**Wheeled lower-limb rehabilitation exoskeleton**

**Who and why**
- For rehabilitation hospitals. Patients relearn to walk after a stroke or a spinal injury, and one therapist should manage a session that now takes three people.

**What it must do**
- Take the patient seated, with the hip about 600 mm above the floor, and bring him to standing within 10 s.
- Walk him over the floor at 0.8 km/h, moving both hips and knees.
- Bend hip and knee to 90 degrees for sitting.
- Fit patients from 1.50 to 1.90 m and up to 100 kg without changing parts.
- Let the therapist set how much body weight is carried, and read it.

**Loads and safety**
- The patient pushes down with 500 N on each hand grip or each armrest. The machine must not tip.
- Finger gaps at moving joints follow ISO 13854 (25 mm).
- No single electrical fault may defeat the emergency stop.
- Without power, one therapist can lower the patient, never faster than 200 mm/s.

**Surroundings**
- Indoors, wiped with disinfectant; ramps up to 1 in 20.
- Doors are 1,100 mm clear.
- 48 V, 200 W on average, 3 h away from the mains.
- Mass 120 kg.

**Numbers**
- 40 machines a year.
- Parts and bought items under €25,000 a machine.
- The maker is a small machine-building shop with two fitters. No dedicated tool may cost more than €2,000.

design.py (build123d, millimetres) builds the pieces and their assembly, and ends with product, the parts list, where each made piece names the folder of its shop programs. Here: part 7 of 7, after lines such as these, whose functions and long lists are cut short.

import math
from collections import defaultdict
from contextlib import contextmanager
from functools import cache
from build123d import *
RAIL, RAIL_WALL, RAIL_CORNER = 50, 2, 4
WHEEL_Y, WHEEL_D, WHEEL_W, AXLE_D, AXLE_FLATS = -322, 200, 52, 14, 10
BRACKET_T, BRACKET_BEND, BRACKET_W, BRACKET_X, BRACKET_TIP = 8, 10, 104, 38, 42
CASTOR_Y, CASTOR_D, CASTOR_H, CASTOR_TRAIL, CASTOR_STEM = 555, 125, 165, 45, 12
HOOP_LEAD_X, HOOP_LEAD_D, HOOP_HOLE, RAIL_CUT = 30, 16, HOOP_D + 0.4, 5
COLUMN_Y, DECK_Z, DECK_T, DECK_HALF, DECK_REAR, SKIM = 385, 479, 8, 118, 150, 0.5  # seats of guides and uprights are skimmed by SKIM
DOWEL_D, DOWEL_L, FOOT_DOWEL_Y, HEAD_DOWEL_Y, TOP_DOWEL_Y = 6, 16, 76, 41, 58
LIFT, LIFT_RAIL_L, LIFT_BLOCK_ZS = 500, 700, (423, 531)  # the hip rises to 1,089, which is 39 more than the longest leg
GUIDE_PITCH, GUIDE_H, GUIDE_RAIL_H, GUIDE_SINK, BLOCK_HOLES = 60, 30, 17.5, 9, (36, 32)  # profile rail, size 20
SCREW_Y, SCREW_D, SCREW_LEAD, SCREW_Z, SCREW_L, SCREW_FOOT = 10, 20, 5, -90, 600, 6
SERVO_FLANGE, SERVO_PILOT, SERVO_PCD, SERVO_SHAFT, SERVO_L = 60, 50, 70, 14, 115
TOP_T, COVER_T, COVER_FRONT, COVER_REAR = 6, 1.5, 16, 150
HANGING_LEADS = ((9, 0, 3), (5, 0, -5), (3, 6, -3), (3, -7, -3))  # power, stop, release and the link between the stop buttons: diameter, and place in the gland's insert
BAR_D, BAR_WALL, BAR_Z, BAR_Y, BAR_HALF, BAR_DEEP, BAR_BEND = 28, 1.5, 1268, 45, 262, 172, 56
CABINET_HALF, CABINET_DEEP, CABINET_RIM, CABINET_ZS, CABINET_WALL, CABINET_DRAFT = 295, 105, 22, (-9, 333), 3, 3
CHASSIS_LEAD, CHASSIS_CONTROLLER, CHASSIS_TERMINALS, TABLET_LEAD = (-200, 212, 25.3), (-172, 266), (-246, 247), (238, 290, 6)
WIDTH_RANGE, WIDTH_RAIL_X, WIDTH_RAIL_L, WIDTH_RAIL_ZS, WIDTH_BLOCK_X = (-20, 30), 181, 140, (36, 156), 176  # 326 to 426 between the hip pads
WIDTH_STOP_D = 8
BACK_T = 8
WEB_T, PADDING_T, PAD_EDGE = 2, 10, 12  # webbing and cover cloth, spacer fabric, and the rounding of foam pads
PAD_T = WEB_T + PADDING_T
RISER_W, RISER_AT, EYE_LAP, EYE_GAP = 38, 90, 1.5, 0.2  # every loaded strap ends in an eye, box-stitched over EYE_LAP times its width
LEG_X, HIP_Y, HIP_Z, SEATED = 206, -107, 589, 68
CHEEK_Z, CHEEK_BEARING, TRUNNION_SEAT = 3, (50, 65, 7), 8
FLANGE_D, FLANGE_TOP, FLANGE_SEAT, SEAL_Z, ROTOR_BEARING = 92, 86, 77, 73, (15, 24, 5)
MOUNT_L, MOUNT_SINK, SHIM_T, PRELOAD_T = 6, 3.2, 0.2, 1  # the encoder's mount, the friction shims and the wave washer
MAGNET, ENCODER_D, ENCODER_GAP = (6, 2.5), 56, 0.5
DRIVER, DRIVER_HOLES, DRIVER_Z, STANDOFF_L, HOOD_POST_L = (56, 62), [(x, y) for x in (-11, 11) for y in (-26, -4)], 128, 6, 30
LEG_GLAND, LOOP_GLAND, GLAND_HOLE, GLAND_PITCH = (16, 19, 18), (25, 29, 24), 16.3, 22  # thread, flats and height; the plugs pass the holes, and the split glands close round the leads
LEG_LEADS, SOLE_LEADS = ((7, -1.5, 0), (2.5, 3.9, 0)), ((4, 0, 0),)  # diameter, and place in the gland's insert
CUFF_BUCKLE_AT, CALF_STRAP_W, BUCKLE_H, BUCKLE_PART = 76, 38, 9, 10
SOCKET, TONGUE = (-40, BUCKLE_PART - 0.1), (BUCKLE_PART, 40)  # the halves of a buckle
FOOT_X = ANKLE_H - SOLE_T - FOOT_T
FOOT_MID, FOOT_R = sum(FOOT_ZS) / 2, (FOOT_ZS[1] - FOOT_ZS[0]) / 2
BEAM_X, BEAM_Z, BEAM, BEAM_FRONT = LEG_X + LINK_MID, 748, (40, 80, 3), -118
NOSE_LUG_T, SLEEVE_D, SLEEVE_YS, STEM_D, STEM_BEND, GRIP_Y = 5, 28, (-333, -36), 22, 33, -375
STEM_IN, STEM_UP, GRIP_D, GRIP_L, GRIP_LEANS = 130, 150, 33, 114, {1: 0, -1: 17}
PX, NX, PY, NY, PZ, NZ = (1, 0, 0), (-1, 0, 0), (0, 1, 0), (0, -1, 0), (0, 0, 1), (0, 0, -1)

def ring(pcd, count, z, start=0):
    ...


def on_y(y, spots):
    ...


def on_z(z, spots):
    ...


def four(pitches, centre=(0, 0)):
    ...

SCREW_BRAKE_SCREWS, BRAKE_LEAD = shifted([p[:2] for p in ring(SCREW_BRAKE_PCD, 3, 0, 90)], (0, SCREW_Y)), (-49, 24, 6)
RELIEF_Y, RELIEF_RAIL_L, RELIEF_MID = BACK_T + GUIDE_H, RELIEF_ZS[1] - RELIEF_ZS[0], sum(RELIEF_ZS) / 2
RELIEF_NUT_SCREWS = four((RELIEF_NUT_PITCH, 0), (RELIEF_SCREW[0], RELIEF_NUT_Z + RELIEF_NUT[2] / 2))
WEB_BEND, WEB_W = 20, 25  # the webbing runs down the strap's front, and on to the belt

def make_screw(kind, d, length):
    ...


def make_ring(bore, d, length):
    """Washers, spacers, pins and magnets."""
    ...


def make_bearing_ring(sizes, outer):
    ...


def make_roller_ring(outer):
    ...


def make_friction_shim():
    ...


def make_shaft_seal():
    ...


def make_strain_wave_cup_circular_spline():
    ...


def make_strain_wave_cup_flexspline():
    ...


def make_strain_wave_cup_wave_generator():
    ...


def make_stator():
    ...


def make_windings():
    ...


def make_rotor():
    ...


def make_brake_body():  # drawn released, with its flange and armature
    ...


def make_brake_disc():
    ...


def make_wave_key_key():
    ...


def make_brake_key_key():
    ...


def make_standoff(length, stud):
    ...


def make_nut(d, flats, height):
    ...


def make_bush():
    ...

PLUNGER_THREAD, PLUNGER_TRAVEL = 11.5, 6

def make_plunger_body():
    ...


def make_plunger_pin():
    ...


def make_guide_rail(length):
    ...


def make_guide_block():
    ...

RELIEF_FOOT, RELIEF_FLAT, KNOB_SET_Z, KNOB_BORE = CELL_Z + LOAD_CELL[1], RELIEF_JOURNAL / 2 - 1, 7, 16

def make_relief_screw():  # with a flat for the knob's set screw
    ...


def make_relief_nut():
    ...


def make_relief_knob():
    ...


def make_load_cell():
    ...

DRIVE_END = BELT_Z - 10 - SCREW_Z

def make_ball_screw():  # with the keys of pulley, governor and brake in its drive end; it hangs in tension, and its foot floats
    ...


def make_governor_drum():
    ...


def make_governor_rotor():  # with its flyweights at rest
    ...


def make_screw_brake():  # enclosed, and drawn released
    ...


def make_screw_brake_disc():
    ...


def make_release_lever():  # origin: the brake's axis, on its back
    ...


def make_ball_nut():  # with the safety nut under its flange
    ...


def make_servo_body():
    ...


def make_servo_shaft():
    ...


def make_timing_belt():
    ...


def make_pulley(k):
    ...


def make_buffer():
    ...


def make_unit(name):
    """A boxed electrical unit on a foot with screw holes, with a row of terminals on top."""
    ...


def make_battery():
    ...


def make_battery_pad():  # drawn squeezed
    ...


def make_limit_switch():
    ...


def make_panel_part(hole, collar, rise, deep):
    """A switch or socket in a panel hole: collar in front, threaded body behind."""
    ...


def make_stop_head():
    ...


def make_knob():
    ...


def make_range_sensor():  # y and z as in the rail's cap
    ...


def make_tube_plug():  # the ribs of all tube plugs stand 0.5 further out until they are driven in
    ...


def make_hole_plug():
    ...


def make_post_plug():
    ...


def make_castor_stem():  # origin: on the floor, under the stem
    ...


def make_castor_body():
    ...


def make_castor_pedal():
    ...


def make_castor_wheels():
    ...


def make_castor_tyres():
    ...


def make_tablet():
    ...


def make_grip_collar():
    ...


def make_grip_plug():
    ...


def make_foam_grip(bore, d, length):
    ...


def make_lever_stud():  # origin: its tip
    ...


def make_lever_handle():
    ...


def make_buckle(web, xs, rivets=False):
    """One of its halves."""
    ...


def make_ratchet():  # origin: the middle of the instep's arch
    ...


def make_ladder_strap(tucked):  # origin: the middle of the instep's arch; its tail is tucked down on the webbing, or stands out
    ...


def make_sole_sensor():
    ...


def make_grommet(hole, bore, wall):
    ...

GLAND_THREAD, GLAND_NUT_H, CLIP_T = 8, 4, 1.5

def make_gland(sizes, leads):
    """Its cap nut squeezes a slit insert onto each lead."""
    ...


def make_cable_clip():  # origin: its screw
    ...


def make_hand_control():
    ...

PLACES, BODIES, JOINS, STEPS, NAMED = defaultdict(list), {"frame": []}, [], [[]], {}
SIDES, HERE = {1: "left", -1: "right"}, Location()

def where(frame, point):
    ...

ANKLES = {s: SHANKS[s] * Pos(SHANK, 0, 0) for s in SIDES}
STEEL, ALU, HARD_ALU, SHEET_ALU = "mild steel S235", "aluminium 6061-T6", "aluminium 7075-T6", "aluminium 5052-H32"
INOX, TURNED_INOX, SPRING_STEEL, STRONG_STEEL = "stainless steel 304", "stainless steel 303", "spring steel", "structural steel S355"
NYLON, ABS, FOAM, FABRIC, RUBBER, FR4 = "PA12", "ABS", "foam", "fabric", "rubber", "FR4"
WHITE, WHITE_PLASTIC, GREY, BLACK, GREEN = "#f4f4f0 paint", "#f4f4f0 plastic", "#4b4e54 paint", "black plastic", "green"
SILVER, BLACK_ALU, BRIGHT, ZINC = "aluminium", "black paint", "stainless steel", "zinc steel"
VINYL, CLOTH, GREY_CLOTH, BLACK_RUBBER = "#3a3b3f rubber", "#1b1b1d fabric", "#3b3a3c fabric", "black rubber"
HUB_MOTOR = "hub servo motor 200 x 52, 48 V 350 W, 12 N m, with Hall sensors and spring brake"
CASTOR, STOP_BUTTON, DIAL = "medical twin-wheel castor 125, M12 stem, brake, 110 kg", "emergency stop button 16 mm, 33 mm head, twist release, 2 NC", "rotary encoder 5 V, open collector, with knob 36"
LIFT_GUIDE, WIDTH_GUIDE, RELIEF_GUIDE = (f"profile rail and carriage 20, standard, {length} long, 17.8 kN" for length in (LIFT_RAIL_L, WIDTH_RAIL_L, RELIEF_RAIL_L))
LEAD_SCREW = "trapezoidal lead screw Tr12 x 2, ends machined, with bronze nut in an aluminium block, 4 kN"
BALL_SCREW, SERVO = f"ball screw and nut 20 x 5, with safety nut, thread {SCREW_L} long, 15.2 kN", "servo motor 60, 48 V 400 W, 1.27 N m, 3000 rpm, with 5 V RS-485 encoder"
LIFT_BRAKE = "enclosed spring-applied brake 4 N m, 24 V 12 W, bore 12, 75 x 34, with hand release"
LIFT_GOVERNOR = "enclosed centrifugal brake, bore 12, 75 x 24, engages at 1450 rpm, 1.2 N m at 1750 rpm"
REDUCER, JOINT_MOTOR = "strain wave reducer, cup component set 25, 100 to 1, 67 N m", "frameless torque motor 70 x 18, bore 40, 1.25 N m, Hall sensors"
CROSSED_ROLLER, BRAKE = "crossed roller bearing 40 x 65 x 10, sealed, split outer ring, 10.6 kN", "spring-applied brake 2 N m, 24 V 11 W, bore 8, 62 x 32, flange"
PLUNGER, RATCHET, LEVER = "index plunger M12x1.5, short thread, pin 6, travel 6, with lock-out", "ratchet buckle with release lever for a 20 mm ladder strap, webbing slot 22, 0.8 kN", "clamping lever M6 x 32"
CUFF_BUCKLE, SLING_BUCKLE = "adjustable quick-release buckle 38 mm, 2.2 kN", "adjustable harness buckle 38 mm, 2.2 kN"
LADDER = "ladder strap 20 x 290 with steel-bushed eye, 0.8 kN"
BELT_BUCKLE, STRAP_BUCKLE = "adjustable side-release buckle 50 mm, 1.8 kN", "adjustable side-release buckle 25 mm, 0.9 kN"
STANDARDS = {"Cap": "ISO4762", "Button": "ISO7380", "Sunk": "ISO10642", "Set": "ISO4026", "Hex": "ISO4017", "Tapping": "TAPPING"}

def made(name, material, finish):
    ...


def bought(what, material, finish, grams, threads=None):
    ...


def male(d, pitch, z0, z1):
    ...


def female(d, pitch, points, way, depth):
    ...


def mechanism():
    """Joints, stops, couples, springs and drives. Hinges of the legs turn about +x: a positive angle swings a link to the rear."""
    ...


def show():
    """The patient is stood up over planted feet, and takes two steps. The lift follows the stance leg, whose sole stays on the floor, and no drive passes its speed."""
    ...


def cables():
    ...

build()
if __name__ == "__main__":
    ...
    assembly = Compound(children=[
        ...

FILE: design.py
        *[place * make_nut(AXLE_D, 22, 7) for place in PLACES["Axle nut"]],  # Axle nut
        *[place * make_castor_stem() for place in PLACES["Castor stem"]],  # Castor stem
        *[place * make_castor_body() for place in PLACES["Castor body"]],  # Castor body
        *[place * make_castor_pedal() for place in PLACES["Castor pedal"]],  # Castor pedal
        *[place * make_castor_wheels() for place in PLACES["Castor wheels"]],  # Castor wheels
        *[place * make_castor_tyres() for place in PLACES["Castor tyres"]],  # Castor tyres
        *[place * make_range_sensor() for place in PLACES["Range sensor"]],  # Range sensor
        *[place * make_tube_plug() for place in PLACES["Tube plug"]],  # Tube plug
        *[place * make_post_plug() for place in PLACES["Post plug"]],  # Post plug
        *[place * make_hole_plug() for place in PLACES["Hole plug"]],  # Hole plug
        *[place * make_guide_rail(LIFT_RAIL_L) for place in PLACES["Lift rail"]],  # Lift rail
        *[place * make_guide_block() for place in PLACES["Lift block"]],  # Lift block
        *[place * make_guide_rail(WIDTH_RAIL_L) for place in PLACES["Width rail"]],  # Width rail
        *[place * make_guide_block() for place in PLACES["Width block"]],  # Width block
        *[place * make_guide_rail(RELIEF_RAIL_L) for place in PLACES["Relief rail"]],  # Relief rail
        *[place * make_guide_block() for place in PLACES["Relief block"]],  # Relief block
        *[place * make_relief_screw() for place in PLACES["Relief screw"]],  # Relief screw
        *[place * make_relief_nut() for place in PLACES["Relief nut"]],  # Relief nut
        *[place * make_relief_knob() for place in PLACES["Relief knob"]],  # Relief knob
        *[place * make_load_cell() for place in PLACES["Load cell"]],  # Load cell
        *[place * make_limit_switch() for place in PLACES["Limit switch"]],  # Limit switch
        *[place * make_buffer() for place in PLACES["Buffer"]],  # Buffer
        *[place * make_ball_screw() for place in PLACES["Ball screw"]],  # Ball screw
        *[place * make_ball_nut() for place in PLACES["Ball nut"]],  # Ball nut
        *[place * make_bearing_ring((15, 32, 9), False) for place in PLACES["Head bearing inner ring"]],  # Head bearing inner ring
        *[place * make_bearing_ring((15, 32, 9), True) for place in PLACES["Head bearing outer ring"]],  # Head bearing outer ring
        *[place * make_nut(15, 21, 9) for place in PLACES["Lock nut"]],  # Lock nut
        *[place * make_servo_body() for place in PLACES["Lift motor"]],  # Lift motor
        *[place * make_servo_shaft() for place in PLACES["Lift motor shaft"]],  # Lift motor shaft
        *[place * make_pulley(0) for place in PLACES["Motor pulley"]],  # Motor pulley
        *[place * make_pulley(1) for place in PLACES["Screw pulley"]],  # Screw pulley
        *[place * make_timing_belt() for place in PLACES["Timing belt"]],  # Timing belt
        *[place * make_governor_drum() for place in PLACES["Governor drum"]],  # Governor drum
        *[place * make_governor_rotor() for place in PLACES["Governor rotor"]],  # Governor rotor
        *[place * make_screw_brake() for place in PLACES["Screw brake"]],  # Screw brake
        *[place * make_screw_brake_disc() for place in PLACES["Screw brake disc"]],  # Screw brake disc
        *[place * make_release_lever() for place in PLACES["Release lever"]],  # Release lever
        *[place * make_unit("Contactor") for place in PLACES["Contactor"]],  # Contactor
        *[place * make_unit("Fuse holder") for place in PLACES["Fuse holder"]],  # Fuse holder
        *[place * make_unit("Braking resistor") for place in PLACES["Braking resistor"]],  # Braking resistor
        *[place * make_unit("Precharge resistor") for place in PLACES["Precharge resistor"]],  # Precharge resistor
        *[place * make_unit("Lowering resistor") for place in PLACES["Lowering resistor"]],  # Lowering resistor
        *[place * make_unit("Standby battery") for place in PLACES["Standby battery"]],  # Standby battery
        *[place * make_unit("Converter") for place in PLACES["Converter"]],  # Converter
        *[place * make_unit("Terminal block") for place in PLACES["Terminal block"]],  # Terminal block
        *[place * make_battery() for place in PLACES["Battery"]],  # Battery
        *[place * make_battery_pad() for place in PLACES["Battery pad"]],  # Battery pad
        *[place * make_ring(3, 4.2, 8) for place in PLACES["Clinch standoff"]],  # Clinch standoff
        *[place * make_panel_part(16, 24, 10, 24) for place in PLACES["Key switch"]],  # Key switch
        *[place * make_panel_part(16, 20, 6, 18) for place in PLACES["Charging socket"]],  # Charging socket
        *[place * make_nut(16, 19, 3) for place in PLACES["Panel nut"]],  # Panel nut
        *[place * make_panel_part(16, 18, 1.5, 18) for place in PLACES["Push button"]],  # Push button
        *[place * make_panel_part(16, 24, 10, 24) for place in PLACES["Release switch"]],  # Release switch
        *[place * make_panel_part(16, 20, 4, 26) for place in PLACES["Stop button"]],  # Stop button
        *[place * make_stop_head() for place in PLACES["Stop button head"]],  # Stop button head
        *[place * make_panel_part(10, 14, 2, 18) for place in PLACES["Dial"]],  # Dial
        *[place * make_knob() for place in PLACES["Dial knob"]],  # Dial knob
        *[place * make_nut(10, 13, 2.5) for place in PLACES["Dial nut"]],  # Dial nut
        *[place * make_tablet() for place in PLACES["Tablet"]],  # Tablet
        *[place * make_foam_grip(BAR_D + 0.04, 35, 370) for place in PLACES["Bar foam"]],  # Bar foam
        *[place * make_ring(0, WIDTH_STOP_D, 24) for place in PLACES["Width stop"]],  # Width stop
        *[place * make_standoff(STANDOFF_L, 4.5) for place in PLACES["Short standoff"]],  # Short standoff
        *[place * make_standoff(HOOD_POST_L, 6) for place in PLACES["Long standoff"]],  # Long standoff
        *[place * make_plunger_body() for place in PLACES["Plunger body"]],  # Plunger body
        *[place * make_plunger_pin() for place in PLACES["Plunger pin"]],  # Plunger pin
        *[place * make_buckle(50, SOCKET) for place in PLACES["Belt buckle"]],  # Belt buckle
        *[place * make_buckle(50, TONGUE) for place in PLACES["Belt buckle tongue"]],  # Belt buckle tongue
        *[place * make_buckle(RISER_W, SOCKET) for place in PLACES["Sling buckle"]],  # Sling buckle
        *[place * make_buckle(RISER_W, TONGUE) for place in PLACES["Sling buckle tongue"]],  # Sling buckle tongue
        *[place * make_buckle(CALF_STRAP_W, SOCKET, True) for place in PLACES["Cuff buckle"]],  # Cuff buckle
        *[place * make_buckle(CALF_STRAP_W, TONGUE) for place in PLACES["Cuff buckle tongue"]],  # Cuff buckle tongue
        *[place * make_buckle(WEB_W, SOCKET) for place in PLACES["Strap buckle"]],  # Strap buckle
        *[place * make_buckle(WEB_W, TONGUE) for place in PLACES["Strap buckle tongue"]],  # Strap buckle tongue
        *[place * make_grommet(TABLET_LEAD[2], 3.2, CABINET_WALL) for place in PLACES["Grommet 6"]],  # Grommet 6
        *[place * make_grommet(BRAKE_LEAD[2], 3.2, TOP_T) for place in PLACES["Grommet 6 deep"]],  # Grommet 6 deep
        *[place * make_grommet(14, 10.4, RAIL_WALL) for place in PLACES["Grommet 14"]],  # Grommet 14
        *[place * make_grommet(HOOP_LEAD_D, 13, DECK_T + 5) for place in PLACES["Grommet 16"]],  # Grommet 16
        *[place * make_grommet(24, 17, BEAM[2]) for place in PLACES["Grommet 24 deep"]],  # Grommet 24 deep
        *[place * make_gland(LEG_GLAND, LEG_LEADS) for place in PLACES["Leg gland"]],  # Leg gland
        *[place * make_gland(LEG_GLAND, SOLE_LEADS) for place in PLACES["Sole gland"]],  # Sole gland
        *[place * make_nut(*LEG_GLAND[:2], GLAND_NUT_H) for place in PLACES["Gland nut"]],  # Gland nut
        *[place * make_gland(LOOP_GLAND, HANGING_LEADS) for place in PLACES["Loop gland"]],  # Loop gland
        *[place * make_nut(*LOOP_GLAND[:2], GLAND_NUT_H) for place in PLACES["Loop gland nut"]],  # Loop gland nut
        *[place * make_cable_clip() for place in PLACES["Cable clip"]],  # Cable clip
        *[place * make_hand_control() for place in PLACES["Hand control"]],  # Hand control
        *[place * make_grip_collar() for place in PLACES["Grip collar"]],  # Grip collar
        *[place * make_foam_grip(STEM_D + 0.04, GRIP_D, GRIP_L) for place in PLACES["Grip"]],  # Grip
        *[place * make_grip_plug() for place in PLACES["Grip plug"]],  # Grip plug
        *[place * make_roller_ring(False) for place in PLACES["Crossed roller inner ring"]],  # Crossed roller inner ring
        *[place * make_roller_ring(True) for place in PLACES["Crossed roller outer ring"]],  # Crossed roller outer ring
        *[place * make_strain_wave_cup_flexspline() for place in PLACES["Flexspline"]],  # Flexspline
        *[place * make_strain_wave_cup_circular_spline() for place in PLACES["Circular spline"]],  # Circular spline
        *[place * make_strain_wave_cup_wave_generator() for place in PLACES["Wave generator"]],  # Wave generator
        *[place * make_stator() for place in PLACES["Motor stator"]],  # Motor stator
        *[place * make_windings() for place in PLACES["Motor windings"]],  # Motor windings
        *[place * make_rotor() for place in PLACES["Motor rotor"]],  # Motor rotor
        *[place * make_ring(0, *MAGNET) for place in PLACES["Encoder magnet"]],  # Encoder magnet
        *[place * make_bearing_ring(ROTOR_BEARING, False) for place in PLACES["Rotor bearing inner ring"]],  # Rotor bearing inner ring
        *[place * make_bearing_ring(ROTOR_BEARING, True) for place in PLACES["Rotor bearing outer ring"]],  # Rotor bearing outer ring
        *[place * make_bearing_ring(CHEEK_BEARING, False) for place in PLACES["Cheek bearing inner ring"]],  # Cheek bearing inner ring
        *[place * make_bearing_ring(CHEEK_BEARING, True) for place in PLACES["Cheek bearing outer ring"]],  # Cheek bearing outer ring
        *[place * make_shaft_seal() for place in PLACES["Shaft seal"]],  # Shaft seal
        *[place * make_wave_key_key() for place in PLACES["Wave key"]],  # Wave key
        *[place * make_brake_key_key() for place in PLACES["Brake key"]],  # Brake key
        *[place * make_ring(3.2, 15, 1) for place in PLACES["End washer"]],  # End washer
        *[place * make_brake_body() for place in PLACES["Brake body"]],  # Brake body
        *[place * make_brake_disc() for place in PLACES["Brake disc"]],  # Brake disc
        *[place * make_friction_shim() for place in PLACES["Friction shim"]],  # Friction shim
        *[place * make_ring(20.4, 23.8, PRELOAD_T) for place in PLACES["Wave washer"]],  # Wave washer
        *[place * make_ring(5.3, 8, PAD_T) for place in PLACES["Harness sleeve"]],  # Harness sleeve
        *[place * make_ring(5.3, 10, 1) for place in PLACES["Washer 5"]],  # Washer 5
        *[place * make_ring(0, DOWEL_D, DOWEL_L) for place in PLACES["Dowel"]],  # Dowel
        *[place * make_ring(4.3, 12, 1) for place in PLACES["Strap washer"]],  # Strap washer
        *[place * make_ring(4.3, 8, WEB_T) for place in PLACES["Tab spacer"]],  # Tab spacer
        *[place * make_ring(5.3, 15, 1.2) for place in PLACES["Loop washer"]],  # Loop washer
        *[place * make_bush() for place in PLACES["Ankle bush"]],  # Ankle bush
        *[place * make_sole_sensor() for place in PLACES["Sole sensor"]],  # Sole sensor
        *[place * make_ratchet() for place in PLACES["Ratchet buckle"]],  # Ratchet buckle
        *[place * make_ladder_strap(True) for place in PLACES["Left ladder strap"]],  # Left ladder strap
        *[place * make_ladder_strap(False) for place in PLACES["Right ladder strap"]],  # Right ladder strap
        *[place * make_lever_stud() for place in PLACES["Lever stud"]],  # Lever stud
        *[place * make_lever_handle() for place in PLACES["Lever handle"]],  # Lever handle
        *[place * make_screw("Button", 3, 6) for place in PLACES["Button screw M3x6"]],  # Button screw M3x6
        *[place * make_screw("Button", 3, 8) for place in PLACES["Button screw M3x8"]],  # Button screw M3x8
        *[place * make_screw("Button", 4, 8) for place in PLACES["Button screw M4x8"]],  # Button screw M4x8
        *[place * make_screw("Button", 4, 10) for place in PLACES["Button screw M4x10"]],  # Button screw M4x10
        *[place * make_screw("Button", 4, 12) for place in PLACES["Button screw M4x12"]],  # Button screw M4x12
        *[place * make_screw("Button", 4, 16) for place in PLACES["Button screw M4x16"]],  # Button screw M4x16
        *[place * make_screw("Button", 5, 10) for place in PLACES["Button screw M5x10"]],  # Button screw M5x10
        *[place * make_screw("Button", 5, 14) for place in PLACES["Button screw M5x14"]],  # Button screw M5x14
        *[place * make_screw("Button", 5, 16) for place in PLACES["Button screw M5x16"]],  # Button screw M5x16
        *[place * make_screw("Button", 5, 22) for place in PLACES["Button screw M5x22"]],  # Button screw M5x22
        *[place * make_screw("Button", 6, 12) for place in PLACES["Button screw M6x12"]],  # Button screw M6x12
        *[place * make_screw("Button", 6, 16) for place in PLACES["Button screw M6x16"]],  # Button screw M6x16
        *[place * make_screw("Button", 6, 20) for place in PLACES["Button screw M6x20"]],  # Button screw M6x20
        *[place * make_screw("Cap", 3, 8) for place in PLACES["Cap screw M3x8"]],  # Cap screw M3x8
        *[place * make_screw("Cap", 3, 10) for place in PLACES["Cap screw M3x10"]],  # Cap screw M3x10
        *[place * make_screw("Cap", 3, 40) for place in PLACES["Cap screw M3x40"]],  # Cap screw M3x40
        *[place * make_screw("Cap", 4, 8) for place in PLACES["Cap screw M4x8"]],  # Cap screw M4x8
        *[place * make_screw("Cap", 4, 10) for place in PLACES["Cap screw M4x10"]],  # Cap screw M4x10
        *[place * make_screw("Cap", 4, 14) for place in PLACES["Cap screw M4x14"]],  # Cap screw M4x14
        *[place * make_screw("Cap", 4, 16) for place in PLACES["Cap screw M4x16"]],  # Cap screw M4x16
        *[place * make_screw("Cap", 4, 20) for place in PLACES["Cap screw M4x20"]],  # Cap screw M4x20
        *[place * make_screw("Cap", 4, 35) for place in PLACES["Cap screw M4x35"]],  # Cap screw M4x35
        *[place * make_screw("Cap", 4, 50) for place in PLACES["Cap screw M4x50"]],  # Cap screw M4x50
        *[place * make_screw("Cap", 4, 65) for place in PLACES["Cap screw M4x65"]],  # Cap screw M4x65
        *[place * make_screw("Cap", 5, 8) for place in PLACES["Cap screw M5x8"]],  # Cap screw M5x8
        *[place * make_screw("Cap", 5, 16) for place in PLACES["Cap screw M5x16"]],  # Cap screw M5x16
        *[place * make_screw("Cap", 5, 20) for place in PLACES["Cap screw M5x20"]],  # Cap screw M5x20
        *[place * make_screw("Cap", 5, 30) for place in PLACES["Cap screw M5x30"]],  # Cap screw M5x30
        *[place * make_screw("Cap", 6, 20) for place in PLACES["Cap screw M6x20"]],  # Cap screw M6x20
        *[place * make_screw("Cap", 6, 25) for place in PLACES["Cap screw M6x25"]],  # Cap screw M6x25
        *[place * make_screw("Cap", 8, 25) for place in PLACES["Cap screw M8x25"]],  # Cap screw M8x25
        *[place * make_screw("Cap", 8, 30) for place in PLACES["Cap screw M8x30"]],  # Cap screw M8x30
        *[place * make_screw("Cap", 10, 30) for place in PLACES["Cap screw M10x30"]],  # Cap screw M10x30
        *[place * make_screw("Hex", 5, 16) for place in PLACES["Hex screw M5x16"]],  # Hex screw M5x16
        *[place * make_screw("Set", 5, 8) for place in PLACES["Set screw M5x8"]],  # Set screw M5x8
        *[place * make_screw("Set", 6, 10) for place in PLACES["Set screw M6x10"]],  # Set screw M6x10
        *[place * make_screw("Set", 8, 16) for place in PLACES["Set screw M8x16"]],  # Set screw M8x16
        *[place * make_screw("Sunk", 3, 12) for place in PLACES["Sunk screw M3x12"]],  # Sunk screw M3x12
        *[place * make_screw("Sunk", 3, 16) for place in PLACES["Sunk screw M3x16"]],  # Sunk screw M3x16
        *[place * make_screw("Sunk", 4, 14) for place in PLACES["Sunk screw M4x14"]],  # Sunk screw M4x14
        *[place * make_screw("Sunk", 5, 14) for place in PLACES["Sunk screw M5x14"]],  # Sunk screw M5x14
        *[place * make_screw("Sunk", 5, 16) for place in PLACES["Sunk screw M5x16"]],  # Sunk screw M5x16
        *[place * make_screw("Sunk", 6, 16) for place in PLACES["Sunk screw M6x16"]],  # Sunk screw M6x16
        *[place * make_screw("Sunk", 6, 20) for place in PLACES["Sunk screw M6x20"]],  # Sunk screw M6x20
        *[place * make_screw("Sunk", 8, 25) for place in PLACES["Sunk screw M8x25"]],  # Sunk screw M8x25
        *[place * make_screw("Sunk", 8, 30) for place in PLACES["Sunk screw M8x30"]],  # Sunk screw M8x30
        *[place * make_screw("Sunk", 8, 35) for place in PLACES["Sunk screw M8x35"]],  # Sunk screw M8x35
        *[place * make_screw("Tapping", 2.9, 9.5) for place in PLACES["Tapping screw 2.9x9.5"]],  # Tapping screw 2.9x9.5
        *[place * make_screw("Tapping", 2.9, 13) for place in PLACES["Tapping screw 2.9x13"]],  # Tapping screw 2.9x13
        *[place * make_screw("Tapping", 3.5, 13) for place in PLACES["Tapping screw 3.5x13"]],  # Tapping screw 3.5x13
        *[place * make_screw("Tapping", 3.5, 22) for place in PLACES["Tapping screw 3.5x22"]],  # Tapping screw 3.5x22
    ])
    product = {
        "name": "Wheeled lower-limb rehabilitation exoskeleton",
        "yearly": 40,
        "pieces": {
            "Base rail": made("Base rail", STEEL, WHITE),
            "Hoop": made("Hoop", STEEL, WHITE),
            "Rear hoop": made("Rear hoop", STEEL, WHITE),
            "Saddle": made("Saddle", STEEL, WHITE),
            "Deck": made("Deck", STEEL, WHITE),
            "Deck rib": made("Deck rib", STEEL, WHITE),
            "Shelf": made("Shelf", STEEL, WHITE),
            "Castor plate": made("Castor plate", STEEL, WHITE),
            "Castor post": made("Castor post", STEEL, WHITE),
            "Nut bar": made("Nut bar", STEEL, ZINC),
            "Wheel bracket": made("Wheel bracket", STEEL, WHITE),
            "Wheel cover": made("Wheel cover", NYLON, WHITE),
            "Rail cap": made("Rail cap", NYLON, WHITE),
            "Left upright": made("Left upright", ALU, SILVER),
            "Right upright": made("Right upright", ALU, SILVER),
            "Block seat": made("Block seat", ALU, SILVER),
            "Head block": made("Head block", ALU, SILVER),
            "Foot tie": made("Foot tie", ALU, SILVER),
            "Magnet holder": made("Magnet holder", ALU, SILVER),
            "Lift well": made("Lift well", NYLON, WHITE),
            "Motor plate": made("Motor plate", ALU, SILVER),
            "Carriage": made("Carriage", ALU, SILVER),
            "Chassis spacer": made("Chassis spacer", ALU, SILVER),
            "Nut bracket": made("Nut bracket", ALU, SILVER),
            "Column cover": made("Column cover", SHEET_ALU, WHITE),
            "Battery tray": made("Battery tray", SHEET_ALU, SILVER),
            "Base hood": made("Base hood", SHEET_ALU, WHITE),
            "Lift shield": made("Lift shield", SHEET_ALU, WHITE),
            "Shield cap": made("Shield cap", NYLON, WHITE),
            "Hood rear": made("Hood rear", SHEET_ALU, WHITE),
            "Left hood side": made("Left hood side", SHEET_ALU, WHITE),
            "Right hood side": made("Right hood side", SHEET_ALU, WHITE),
            "Top plate": made("Top plate", INOX, BRIGHT),
            "Lever latch": made("Lever latch", ALU, SILVER),
            "Mast": made("Mast", INOX, BRIGHT),
            "Screen post": made("Screen post", INOX, BRIGHT),
            "Screen gusset": made("Screen gusset", INOX, BRIGHT),
            "Screen plate": made("Screen plate", INOX, BRIGHT),
            "Tablet holder": made("Tablet holder", NYLON, GREY),
            "Mast collar": made("Mast collar", ALU, WHITE),
            "Bar cap": made("Bar cap", STEEL, WHITE),
            "Push bar": made("Push bar", STEEL, WHITE),
            "Chassis": made("Chassis", ALU, SILVER),
            "Chassis rib": made("Chassis rib", ALU, SILVER),
            "Service hatch": made("Service hatch", ALU, SILVER),
            "Cabinet shell": made("Cabinet shell", ABS, WHITE),
            "Shell block": made("Shell block", ABS, WHITE_PLASTIC),
            "Back strut": made("Back strut", ALU, SILVER),
            "Relief plate": made("Relief plate", ALU, SILVER),
            "Cell seat": made("Cell seat", ALU, SILVER),
            "Relief cap": made("Relief cap", ALU, SILVER),
            "Back plate": made("Back plate", ALU, BLACK_ALU),
            "Back pad": made("Back pad", FOAM, VINYL),
            "Lumbar pad": made("Lumbar pad", FOAM, VINYL),
            "Strap clamp": made("Strap clamp", INOX, BRIGHT),
            "Waist belt": made("Waist belt", FABRIC, CLOTH),
            "Waist padding": made("Waist padding", FABRIC, CLOTH),
            "Pelvic sling": made("Pelvic sling", FABRIC, CLOTH),
            "Sling padding": made("Sling padding", FABRIC, CLOTH),
            "Thigh loop": made("Thigh loop", FABRIC, CLOTH),
            "Loop padding": made("Loop padding", FABRIC, CLOTH),
            "Sling riser": made("Sling riser", FABRIC, CLOTH),
            "Riser plate": made("Riser plate", INOX, BRIGHT),
            "Sling anchor": made("Sling anchor", ALU, BLACK_ALU),
            "Shoulder strap": made("Shoulder strap", FABRIC, GREY_CLOTH),
            "Shoulder padding": made("Shoulder padding", FABRIC, GREY_CLOTH),
            "Shoulder tab": made("Shoulder tab", FABRIC, CLOTH),
            "Edge tape": made("Edge tape", FABRIC, GREY_CLOTH),
            "Shoulder webbing": made("Shoulder webbing", FABRIC, CLOTH),
            "Side beam": made("Side beam", STEEL, WHITE),
            "Hip spreader": made("Hip spreader", STEEL, ZINC),
            "Beam root": made("Beam root", STRONG_STEEL, WHITE),
            "Index bar": made("Index bar", HARD_ALU, SILVER),
            "Armrest bearer": made("Armrest bearer", STEEL, WHITE),
            "Nose lug": made("Nose lug", STEEL, WHITE),
            "Grip sleeve": made("Grip sleeve", STEEL, WHITE),
            "Grip stem": made("Grip stem", INOX, BRIGHT),
            "Left inner tub": made("Left inner tub", NYLON, WHITE),
            "Left outer tub": made("Left outer tub", NYLON, WHITE),
            "Right inner tub": made("Right inner tub", NYLON, WHITE),
            "Right outer tub": made("Right outer tub", NYLON, WHITE),
            "Armrest lid": made("Armrest lid", ALU, WHITE),
            "Left armrest nose": made("Left armrest nose", NYLON, WHITE),
            "Right armrest nose": made("Right armrest nose", NYLON, WHITE),
            "Forearm pad": made("Forearm pad", FOAM, VINYL),
            "Hip bracket": made("Hip bracket", HARD_ALU, SILVER),
            "Gear housing": made("Gear housing", HARD_ALU, SILVER),
            "Clamp ring": made("Clamp ring", HARD_ALU, SILVER),
            "Output hub": made("Output hub", TURNED_INOX, BRIGHT),
            "Cup washer": made("Cup washer", TURNED_INOX, BRIGHT),
            "Trunnion": made("Trunnion", TURNED_INOX, BRIGHT),
            "Motor flange": made("Motor flange", ALU, SILVER),
            "Motor housing": made("Motor housing", ALU, SILVER),
            "Encoder mount": made("Encoder mount", ALU, SILVER),
            "Rotor shaft": made("Rotor shaft", TURNED_INOX, BRIGHT),
            "Drive barrel": made("Drive barrel", NYLON, WHITE),
            "Driver hood": made("Driver hood", NYLON, WHITE),
            "Joint cap": made("Joint cap", NYLON, BLACK),
            "Joint pad": made("Joint pad", FOAM, VINYL),
            "Pad rim": made("Pad rim", FABRIC, CLOTH),
            "Left thigh channel": made("Left thigh channel", ALU, SILVER),
            "Right thigh channel": made("Right thigh channel", ALU, SILVER),
            "Left shank channel": made("Left shank channel", ALU, SILVER),
            "Right shank channel": made("Right shank channel", ALU, SILVER),
            "Link lid": made("Link lid", ALU, SILVER),
            "Left link cover": made("Left link cover", NYLON, WHITE),
            "Right link cover": made("Right link cover", NYLON, WHITE),
            "Slide liner": made("Slide liner", NYLON, WHITE_PLASTIC),
            "Left thigh slider": made("Left thigh slider", HARD_ALU, SILVER),
            "Right thigh slider": made("Right thigh slider", HARD_ALU, SILVER),
            "Shank slider": made("Shank slider", HARD_ALU, SILVER),
            "Strap bar": made("Strap bar", ALU, SILVER),
            "Cuff cradle": made("Cuff cradle", ALU, SILVER),
            "Left thigh cuff": made("Left thigh cuff", FABRIC, CLOTH),
            "Left thigh padding": made("Left thigh padding", FABRIC, CLOTH),
            "Right thigh cuff": made("Right thigh cuff", FABRIC, CLOTH),
            "Right thigh padding": made("Right thigh padding", FABRIC, CLOTH),
            "Thigh strap": made("Thigh strap", FABRIC, CLOTH),
            "Cuff tape": made("Cuff tape", FABRIC, CLOTH),
            "Flap strap": made("Flap strap", FABRIC, CLOTH),
            "Calf cuff": made("Calf cuff", FABRIC, CLOTH),
            "Calf padding": made("Calf padding", FABRIC, CLOTH),
            "Calf liner": made("Calf liner", FABRIC, GREY_CLOTH),
            "Shin band": made("Shin band", INOX, BRIGHT),
            "Band rib": made("Band rib", INOX, BRIGHT),
            "Band staple": made("Band staple", INOX, BRIGHT),
            "Band strap": made("Band strap", FABRIC, CLOTH),
            "Cuff binding": made("Cuff binding", FABRIC, GREY_CLOTH),
            "Band loop": made("Band loop", FABRIC, GREY_CLOTH),
            "Cradle loop": made("Cradle loop", FABRIC, CLOTH),
            "Calf strap": made("Calf strap", FABRIC, CLOTH),
            "Hinge bracket": made("Hinge bracket", INOX, BRIGHT),
            "Hinge pin": made("Hinge pin", TURNED_INOX, BRIGHT),
            "Latch arm": made("Latch arm", ALU, SILVER),
            "Ankle block": made("Ankle block", HARD_ALU, SILVER),
            "Ankle pin": made("Ankle pin", TURNED_INOX, BRIGHT),
            "Ankle spring": made("Ankle spring", SPRING_STEEL, BRIGHT),
            "Toe lift spring": made("Toe lift spring", SPRING_STEEL, BRIGHT),
            "Foot bracket": made("Foot bracket", HARD_ALU, SILVER),
            "Left footplate": made("Left footplate", ALU, SILVER),
            "Right footplate": made("Right footplate", ALU, SILVER),
            "Sole": made("Sole", RUBBER, BLACK_RUBBER),
            "Tread": made("Tread", RUBBER, BLACK_RUBBER),
            "Left heel band": made("Left heel band", SHEET_ALU, SILVER),
            "Right heel band": made("Right heel band", SHEET_ALU, SILVER),
            "Instep strap": made("Instep strap", FABRIC, GREY_CLOTH),
            "Strap tab": made("Strap tab", INOX, BRIGHT),
            "Instep pad": made("Instep pad", FABRIC, CLOTH),
            "Servo board": made("Servo board", FR4, GREEN),
            "Controller board": made("Controller board", FR4, GREEN),
            "Encoder board": made("Encoder board", FR4, GREEN),

            "Wheel axle": bought(HUB_MOTOR, "steel", "steel", 1900, male(AXLE_D, 1.5, BRACKET_X + BRACKET_T - 2, BRACKET_X + 18)),
            "Wheel hub": bought(HUB_MOTOR, "aluminium", "black paint", 1400),
            "Tyre": bought(HUB_MOTOR, "rubber", "#3c3e42 rubber", 700),
            "Axle nut": bought("thin self-locking nut M14 x 1.5", "steel", ZINC, 14, female(AXLE_D, 1.5, [(0, 0, 7)], NZ, 7)),
            "Castor stem": bought(CASTOR, "steel", ZINC, 180, male(CASTOR_STEM, 1.75, CASTOR_H, CASTOR_H + 22)),
            "Castor body": bought(CASTOR, "PA6", WHITE_PLASTIC, 400),
            "Castor pedal": bought(CASTOR, "PA6", "dark grey plastic", 25),
            "Castor wheels": bought(CASTOR, "PA6", WHITE_PLASTIC, 300),
            "Castor tyres": bought(CASTOR, "TPU", "#55585c rubber", 170),
            "Range sensor": bought("time-of-flight range sensor 5 V 0.1 A, 3.3 V UART", "ABS", BLACK, 12),
            "Tube plug": bought("ribbed square tube plug 50 x 50", "HDPE", WHITE_PLASTIC, 16),
            "Post plug": bought("ribbed round tube plug 22", "HDPE", "grey plastic", 2),
            "Hole plug": bought("snap-in hole plug 25", "HDPE", WHITE_PLASTIC, 2),
            "Lift rail": bought(LIFT_GUIDE, "bearing steel", "ground steel", 1550),
            "Lift block": bought(LIFT_GUIDE, "bearing steel", "ground steel", 300, female(5, 0.8, on_z(GUIDE_H, four(BLOCK_HOLES)), NZ, 6.5)),
            "Width rail": bought(WIDTH_GUIDE, "bearing steel", "ground steel", 310),
            "Width block": bought(WIDTH_GUIDE, "bearing steel", "ground steel", 300, female(5, 0.8, on_z(GUIDE_H, four(BLOCK_HOLES)), NZ, 6.5)),
            "Relief rail": bought(RELIEF_GUIDE, "bearing steel", "ground steel", 490),
            "Relief block": bought(RELIEF_GUIDE, "bearing steel", "ground steel", 300, female(5, 0.8, on_z(GUIDE_H, four(BLOCK_HOLES)), NZ, 6.5)),
            "Relief screw": bought(LEAD_SCREW, "steel", "bright steel", 80),
            "Relief nut": bought(LEAD_SCREW, "aluminium with a bronze nut", "aluminium", 70, female(5, 0.8, on_y(BACK_T, RELIEF_NUT_SCREWS), PY, 10)),
            "Relief knob": bought("star knob 50, bore 8, with M5 cross thread", "PA6", BLACK, 32, female(5, 0.8, [(11, 0, KNOB_SET_Z)], NX, 7)),
            "Load cell": bought("button load cell 20 x 12, 2 kN, 5 V, with 3.3 V UART amplifier in its lead", "stainless steel", BRIGHT, 28),
            "Limit switch": bought("inductive proximity switch 24 V, 4 mm on all metals (factor 1), NC", "PBT", "orange plastic", 15),
            "Buffer": bought("polyurethane buffer 20 x 15, 90 Shore A, M6 stud, 0.75 kN/mm", "polyurethane rubber", BLACK_RUBBER, 11, male(6, 1, -7, 0)),
            "Ball screw": bought(BALL_SCREW, "bearing steel", "bright steel", 1670, male(15, 1, SCREW_L + 17, DRIVE_END)),
            "Ball nut": bought(BALL_SCREW, "bearing steel", "grey steel", 430),
            "Head bearing inner ring": bought("angular contact bearing 7002, 6.1 kN", "bearing steel", "steel", 11),
            "Head bearing outer ring": bought("angular contact bearing 7002, 6.1 kN", "bearing steel", "steel", 22),
            "Lock nut": bought("self-locking bearing nut M15 x 1", "steel", "blackened steel", 15, female(15, 1, [(0, 0, 9)], NZ, 9)),
            "Lift motor": bought(SERVO, "aluminium", "black paint", 1250, female(5, 0.8, ring(SERVO_PCD, 4, 0, 45), NZ, 10)),
            "Lift motor shaft": bought(SERVO, "steel", "bright steel", 110),
            "Motor pulley": bought("timing pulley HTD 5M, 20 teeth, 15 mm belt, bore 14, keyway", "aluminium 6061", "aluminium", 40, female(5, 0.8, [(-13, 0, -14)], PX, 6)),
            "Screw pulley": bought("timing pulley HTD 5M, 44 teeth, 15 mm belt, bore 12, keyway", "aluminium 6061", "aluminium", 215, female(5, 0.8, [(20, 0, 14)], NX, 14)),
            "Timing belt": {**bought("timing belt round-tooth 5 mm, 15 wide, endless, 350 long, 70 teeth", "rubber", BLACK_RUBBER, 19), "flexible": True},
            "Governor drum": bought(LIFT_GOVERNOR, "steel", ZINC, 300),
            "Governor rotor": bought(LIFT_GOVERNOR, "steel hub, flyweights with linings", "blackened steel", 220),
            "Screw brake": bought(LIFT_BRAKE, "mild steel S235", ZINC, 720),
            "Screw brake disc": bought(LIFT_BRAKE, "steel hub, aluminium disc with linings", "black", 70),
            "Release lever": bought(LIFT_BRAKE, "steel", "black paint", 90),
            "Contactor": bought("DC contactor 50 A, 24 V coil with suppressor, NC mirror contact", "PA6", BLACK, 150),
            "Fuse holder": bought("fuse holder, three ways, with fuses of 40 A, 5 A and 5 A and a plug-in diode, 58 V", "PA6", BLACK, 50),
            "Braking resistor": bought("braking resistor 10 ohm 50 W with chopper, 56 V", "aluminium", "aluminium", 90),
            "Precharge resistor": bought("aluminium-clad resistor 22 ohm 25 W", "aluminium", "aluminium", 15),
            "Lowering resistor": bought("dynamic brake unit: relay with 24 V coil, 2 NC for 60 V 10 A, with three resistors of 1 ohm 25 W", "aluminium", "aluminium", 110),
            "Standby battery": bought("standby battery 24 V 0.8 Ah, NiMH, with charger and 3 A fuse", "NiMH cells", BLACK, 290),
            "Converter": bought("DC-DC converter 48 V to 24 V 5 A", "aluminium", "aluminium", 110),
            "Terminal block": bought("distribution terminal block, 2 poles, 60 A, fused outlets", "PA6", "grey plastic", 70),
            "Battery": bought("lithium battery pack 48 V 15 Ah, 40 A, in a hard case, with protection board and thermistor", "lithium cells", "blue plastic", 4600),
            "Battery pad": bought("self-adhesive EPDM foam pad 230 x 90, 6 thick when free", "foam", BLACK_RUBBER, 16),
            "Clinch standoff": {"bought": "STANDOFF M3x8"},
            "Key switch": bought("key switch 48 V 5 A, 16 mm", "PA6", BLACK, 25, male(16, 1, -10, 0)),
            "Charging socket": bought("charging socket GX16, 3 poles, 5 A", "zinc", "chrome", 14, male(16, 1, -10, 0)),
            "Panel nut": bought("panel nut M16 x 1", "brass", "chrome", 3, female(16, 1, [(0, 0, 3)], NZ, 3)),
            "Push button": bought("flush push button 16 mm, 1 NO, 24 V", "stainless steel", BRIGHT, 12, male(16, 1, -10, 0)),
            "Release switch": bought("key switch 16 mm, three positions that stay, 2 NO, 24 V 5 A; the key comes out in the middle only", "PA6", BLACK, 25, male(16, 1, -10, 0)),
            "Stop button": bought(STOP_BUTTON, "PA6", BLACK, 10, male(16, 1, -10, 0)),
            "Stop button head": bought(STOP_BUTTON, "PA6", "red plastic", 7),
            "Dial": bought(DIAL, "zinc", "steel", 10, male(10, 0.75, -10, 0)),
            "Dial knob": bought(DIAL, "ABS", "yellow plastic", 12),
            "Dial nut": bought("panel nut M10 x 0.75", "brass", "chrome", 1.3, female(10, 0.75, [(0, 0, 2.5)], NZ, 2.5)),
            "Tablet": bought("tablet 11 inch, 5 V", "aluminium and glass", "#85868a paint", 480),
            "Bar foam": bought("slit foam grip sleeve 28 x 35 x 370", "foam", VINYL, 20),
            "Width stop": {"bought": "ISO2338 8x24"},
            "Dowel": {"bought": "ISO2338 6x16"},
            "Short standoff": bought("male-female hexagon standoff M3 x 6 + 4.5", "brass", "brass", 1.4, male(3, 0.5, -4.5, 0) + female(3, 0.5, [(0, 0, STANDOFF_L)], NZ, 5)),
            "Long standoff": bought("male-female hexagon standoff M3 x 30 + 6", "brass", "brass", 6.5, male(3, 0.5, -6, 0) + female(3, 0.5, [(0, 0, HOOD_POST_L)], NZ, 5)),
            "Plunger body": bought(PLUNGER, "steel", ZINC, 12, male(12, 1.5, -PLUNGER_THREAD, 0)),
            "Plunger pin": bought(PLUNGER, "steel pin with a PA6 knob", BLACK, 14),
            "Belt buckle": bought(BELT_BUCKLE, "acetal", BLACK, 18),
            "Belt buckle tongue": bought(BELT_BUCKLE, "acetal", BLACK, 12),
            "Sling buckle": bought(SLING_BUCKLE, "PA6", BLACK, 24),
            "Sling buckle tongue": bought(SLING_BUCKLE, "PA6", BLACK, 14),
            "Cuff buckle": bought(CUFF_BUCKLE, "PA6", BLACK, 24),
            "Cuff buckle tongue": bought(CUFF_BUCKLE, "PA6", BLACK, 14),
            "Strap buckle": bought(STRAP_BUCKLE, "acetal", BLACK, 6),
            "Strap buckle tongue": bought(STRAP_BUCKLE, "acetal", BLACK, 4),
            "Grommet 6": bought("rubber grommet, hole 6, bore 3.2, panel 3", "rubber", "white rubber", 0.2),
            "Grommet 6 deep": bought("rubber grommet, hole 6, bore 3.2, panel 6", "rubber", BLACK_RUBBER, 0.3),
            "Grommet 14": bought("split rubber grommet, hole 14, bore 10.4, panel 2", "rubber", BLACK_RUBBER, 0.8),
            "Grommet 16": bought("rubber grommet, hole 16, bore 13, panel 13", "rubber", BLACK_RUBBER, 1.5),
            "Grommet 24 deep": bought("rubber grommet, hole 24, bore 17, panel 3", "rubber", BLACK_RUBBER, 2),
            "Leg gland": bought("split cable gland M16 x 1.5 with strain relief, insert for 7 and 2.5", "PA6", WHITE_PLASTIC, 6, male(LEG_GLAND[0], 1.5, -GLAND_THREAD, 0)),
            "Sole gland": bought("split cable gland M16 x 1.5 with strain relief, insert for 4", "PA6", WHITE_PLASTIC, 6, male(LEG_GLAND[0], 1.5, -GLAND_THREAD, 0)),
            "Gland nut": bought("gland nut M16 x 1.5", "PA6", WHITE_PLASTIC, 0.6, female(LEG_GLAND[0], 1.5, [(0, 0, GLAND_NUT_H)], NZ, GLAND_NUT_H)),
            "Loop gland": bought("split cable gland M25 x 1.5 with strain relief, insert for 9, 5, 3 and 3", "PA6", BLACK, 19, male(LOOP_GLAND[0], 1.5, -GLAND_THREAD, 0)),
            "Loop gland nut": bought("gland nut M25 x 1.5", "PA6", BLACK, 1.2, female(LOOP_GLAND[0], 1.5, [(0, 0, GLAND_NUT_H)], NZ, GLAND_NUT_H)),
            "Cable clip": bought("screw-on twin cable clip for 6 and 3, M4", "PA6", BLACK, 0.8),
            "Hand control": bought("radio hand control with its own cell", "ABS", "#a9a79f plastic", 120),
            "Grip collar": bought("quick-release double tube clamp 28 and 22", "aluminium", "aluminium", 45),
            "Grip": bought("foam grip 22 x 33 x 114", "foam", VINYL, 12),
            "Grip plug": bought("ribbed round tube plug 22, plated", "ABS", "chrome", 5),
            "Crossed roller inner ring": bought(CROSSED_ROLLER, "bearing steel", "ground steel", 70),
            "Crossed roller outer ring": bought(CROSSED_ROLLER, "bearing steel", "ground steel", 80),
            "Flexspline": bought(REDUCER, "alloy steel", "bright steel", 84),
            "Circular spline": bought(REDUCER, "cast iron", "grey steel", 210),
            "Wave generator": bought(REDUCER, "bearing steel", "bright steel", 126),
            "Motor stator": bought(JOINT_MOTOR, "laminated silicon steel", "steel", 161),
            "Motor windings": bought(JOINT_MOTOR, "copper, potted", "copper", 113),
            "Motor rotor": bought(JOINT_MOTOR, "steel ring with neodymium magnets", "nickel", 113),
            "Encoder magnet": {"bought": "MAGNET 6x2.5"},
            "Rotor bearing inner ring": bought("ball bearing 6802-2Z", "bearing steel", "steel", 3),
            "Rotor bearing outer ring": bought("ball bearing 6802-2Z", "bearing steel", "steel", 4),
            "Cheek bearing inner ring": bought("thin section bearing 50 x 65 x 7, radial, 6.1 kN", "bearing steel", "steel", 22),
            "Cheek bearing outer ring": bought("thin section bearing 50 x 65 x 7, radial, 6.1 kN", "bearing steel", "steel", 30),
            "Shaft seal": bought("rotary shaft seal 15 x 26 x 7, type A, nbr", "rubber NBR", BLACK_RUBBER, 4),
            "Wave key": bought("parallel key DIN6885 A 4 x 4 x 10, steel C45", "steel C45", "steel", 1.1),
            "Brake key": bought("parallel key DIN6885 A 2 x 2 x 8, steel C45", "steel C45", "steel", 0.2),
            "End washer": bought("large washer 3.2 x 15 x 1", "steel", ZINC, 1.3),
            "Brake body": bought(BRAKE, "mild steel S235", ZINC, 435),
            "Brake disc": bought(BRAKE, "steel hub, aluminium disc with linings", "black", 25),
            "Friction shim": bought("diamond-coated friction shim 20.2 x 39 x 0.2 for the reducer's output, friction 0.5", "steel", "grey steel", 1.2),
            "Wave washer": bought("wave spring washer for a 24 bearing, 2 high when free, 30 N at 1", "spring steel", "blackened steel", 0.3),
            "Harness sleeve": bought("steel spacer 5.3 x 8 x 12", "steel", ZINC, 2.6),
            "Washer 5": bought("plain washer 5.3 x 10 x 1", "steel", ZINC, 0.4),
            "Strap washer": bought("large washer 4.3 x 12 x 1", "stainless steel", BRIGHT, 0.8),
            "Tab spacer": bought("spacer 4.3 x 8 x 2", "stainless steel", BRIGHT, 0.6),
            "Loop washer": bought("large washer 5.3 x 15 x 1.2", "stainless steel", BRIGHT, 1.5),
            "Ankle bush": bought("flanged plain bush 12 x 14 x 7, flange 20, steel-backed PTFE", "steel with a PTFE lining", "grey steel", 3),
            "Sole sensor": bought("film force sensor, heel and ball, 5 V", "PET", "dark grey plastic", 4),
            "Ratchet buckle": bought(RATCHET, "PA6", BLACK, 25),
            "Left ladder strap": bought(LADDER, "TPU rubber", BLACK, 16),
            "Right ladder strap": bought(LADDER, "TPU rubber", "#6e625a plastic", 16),
            "Lever stud": bought(LEVER, "stainless steel", BRIGHT, 28, male(6, 1, 0, 32)),
            "Lever handle": bought(LEVER, "PA6", BLACK, 6),
            **{name: {"bought": f"{STANDARDS[name.split()[0]]} {name.split()[2]}"} for name in PLACES if name.split()[0] in STANDARDS and name.split()[1] == "screw"},
        },
        "bodies": BODIES,
        "joins": JOINS,
        **mechanism(),
        "rolls": {"along": [0, -1, 0], "wheels": [[f"{side} wheel", NAMED[f"{side} wheel"][2]] for side in SIDES.values()] + [[f"{side} castor wheel", NAMED[f"{side} castor"][4]] for side in SIDES.values()]},
        "tools": [{"on": "Back plate-1", "at": [0, HIP_Y, HIP_Z + 100], "payload_kg": 100}]
        + [{"on": f"{side.title()} footplate-1", "at": where(ANKLES[s], (FOOT_X, 0, FOOT_MID)), "payload_kg": 6} for s, side in SIDES.items()],  # the patient, and each shank with its foot
        "carries": [{"on": ["Back plate-1"], "newtons": 1000}],
        "cables": cables(),
        "order": STEPS[0],
        "show": show(),
        "spec": {"grams": 120000, "volts": 48, "watts": 200, "run_hours": 3,
                 "loads": [{"on": f"{piece}-{k}", "newtons": 500, "way": list(NZ)} for piece in ("Grip stem", "Armrest lid") for k in (1, 2)]},  # the patient props himself up
    }
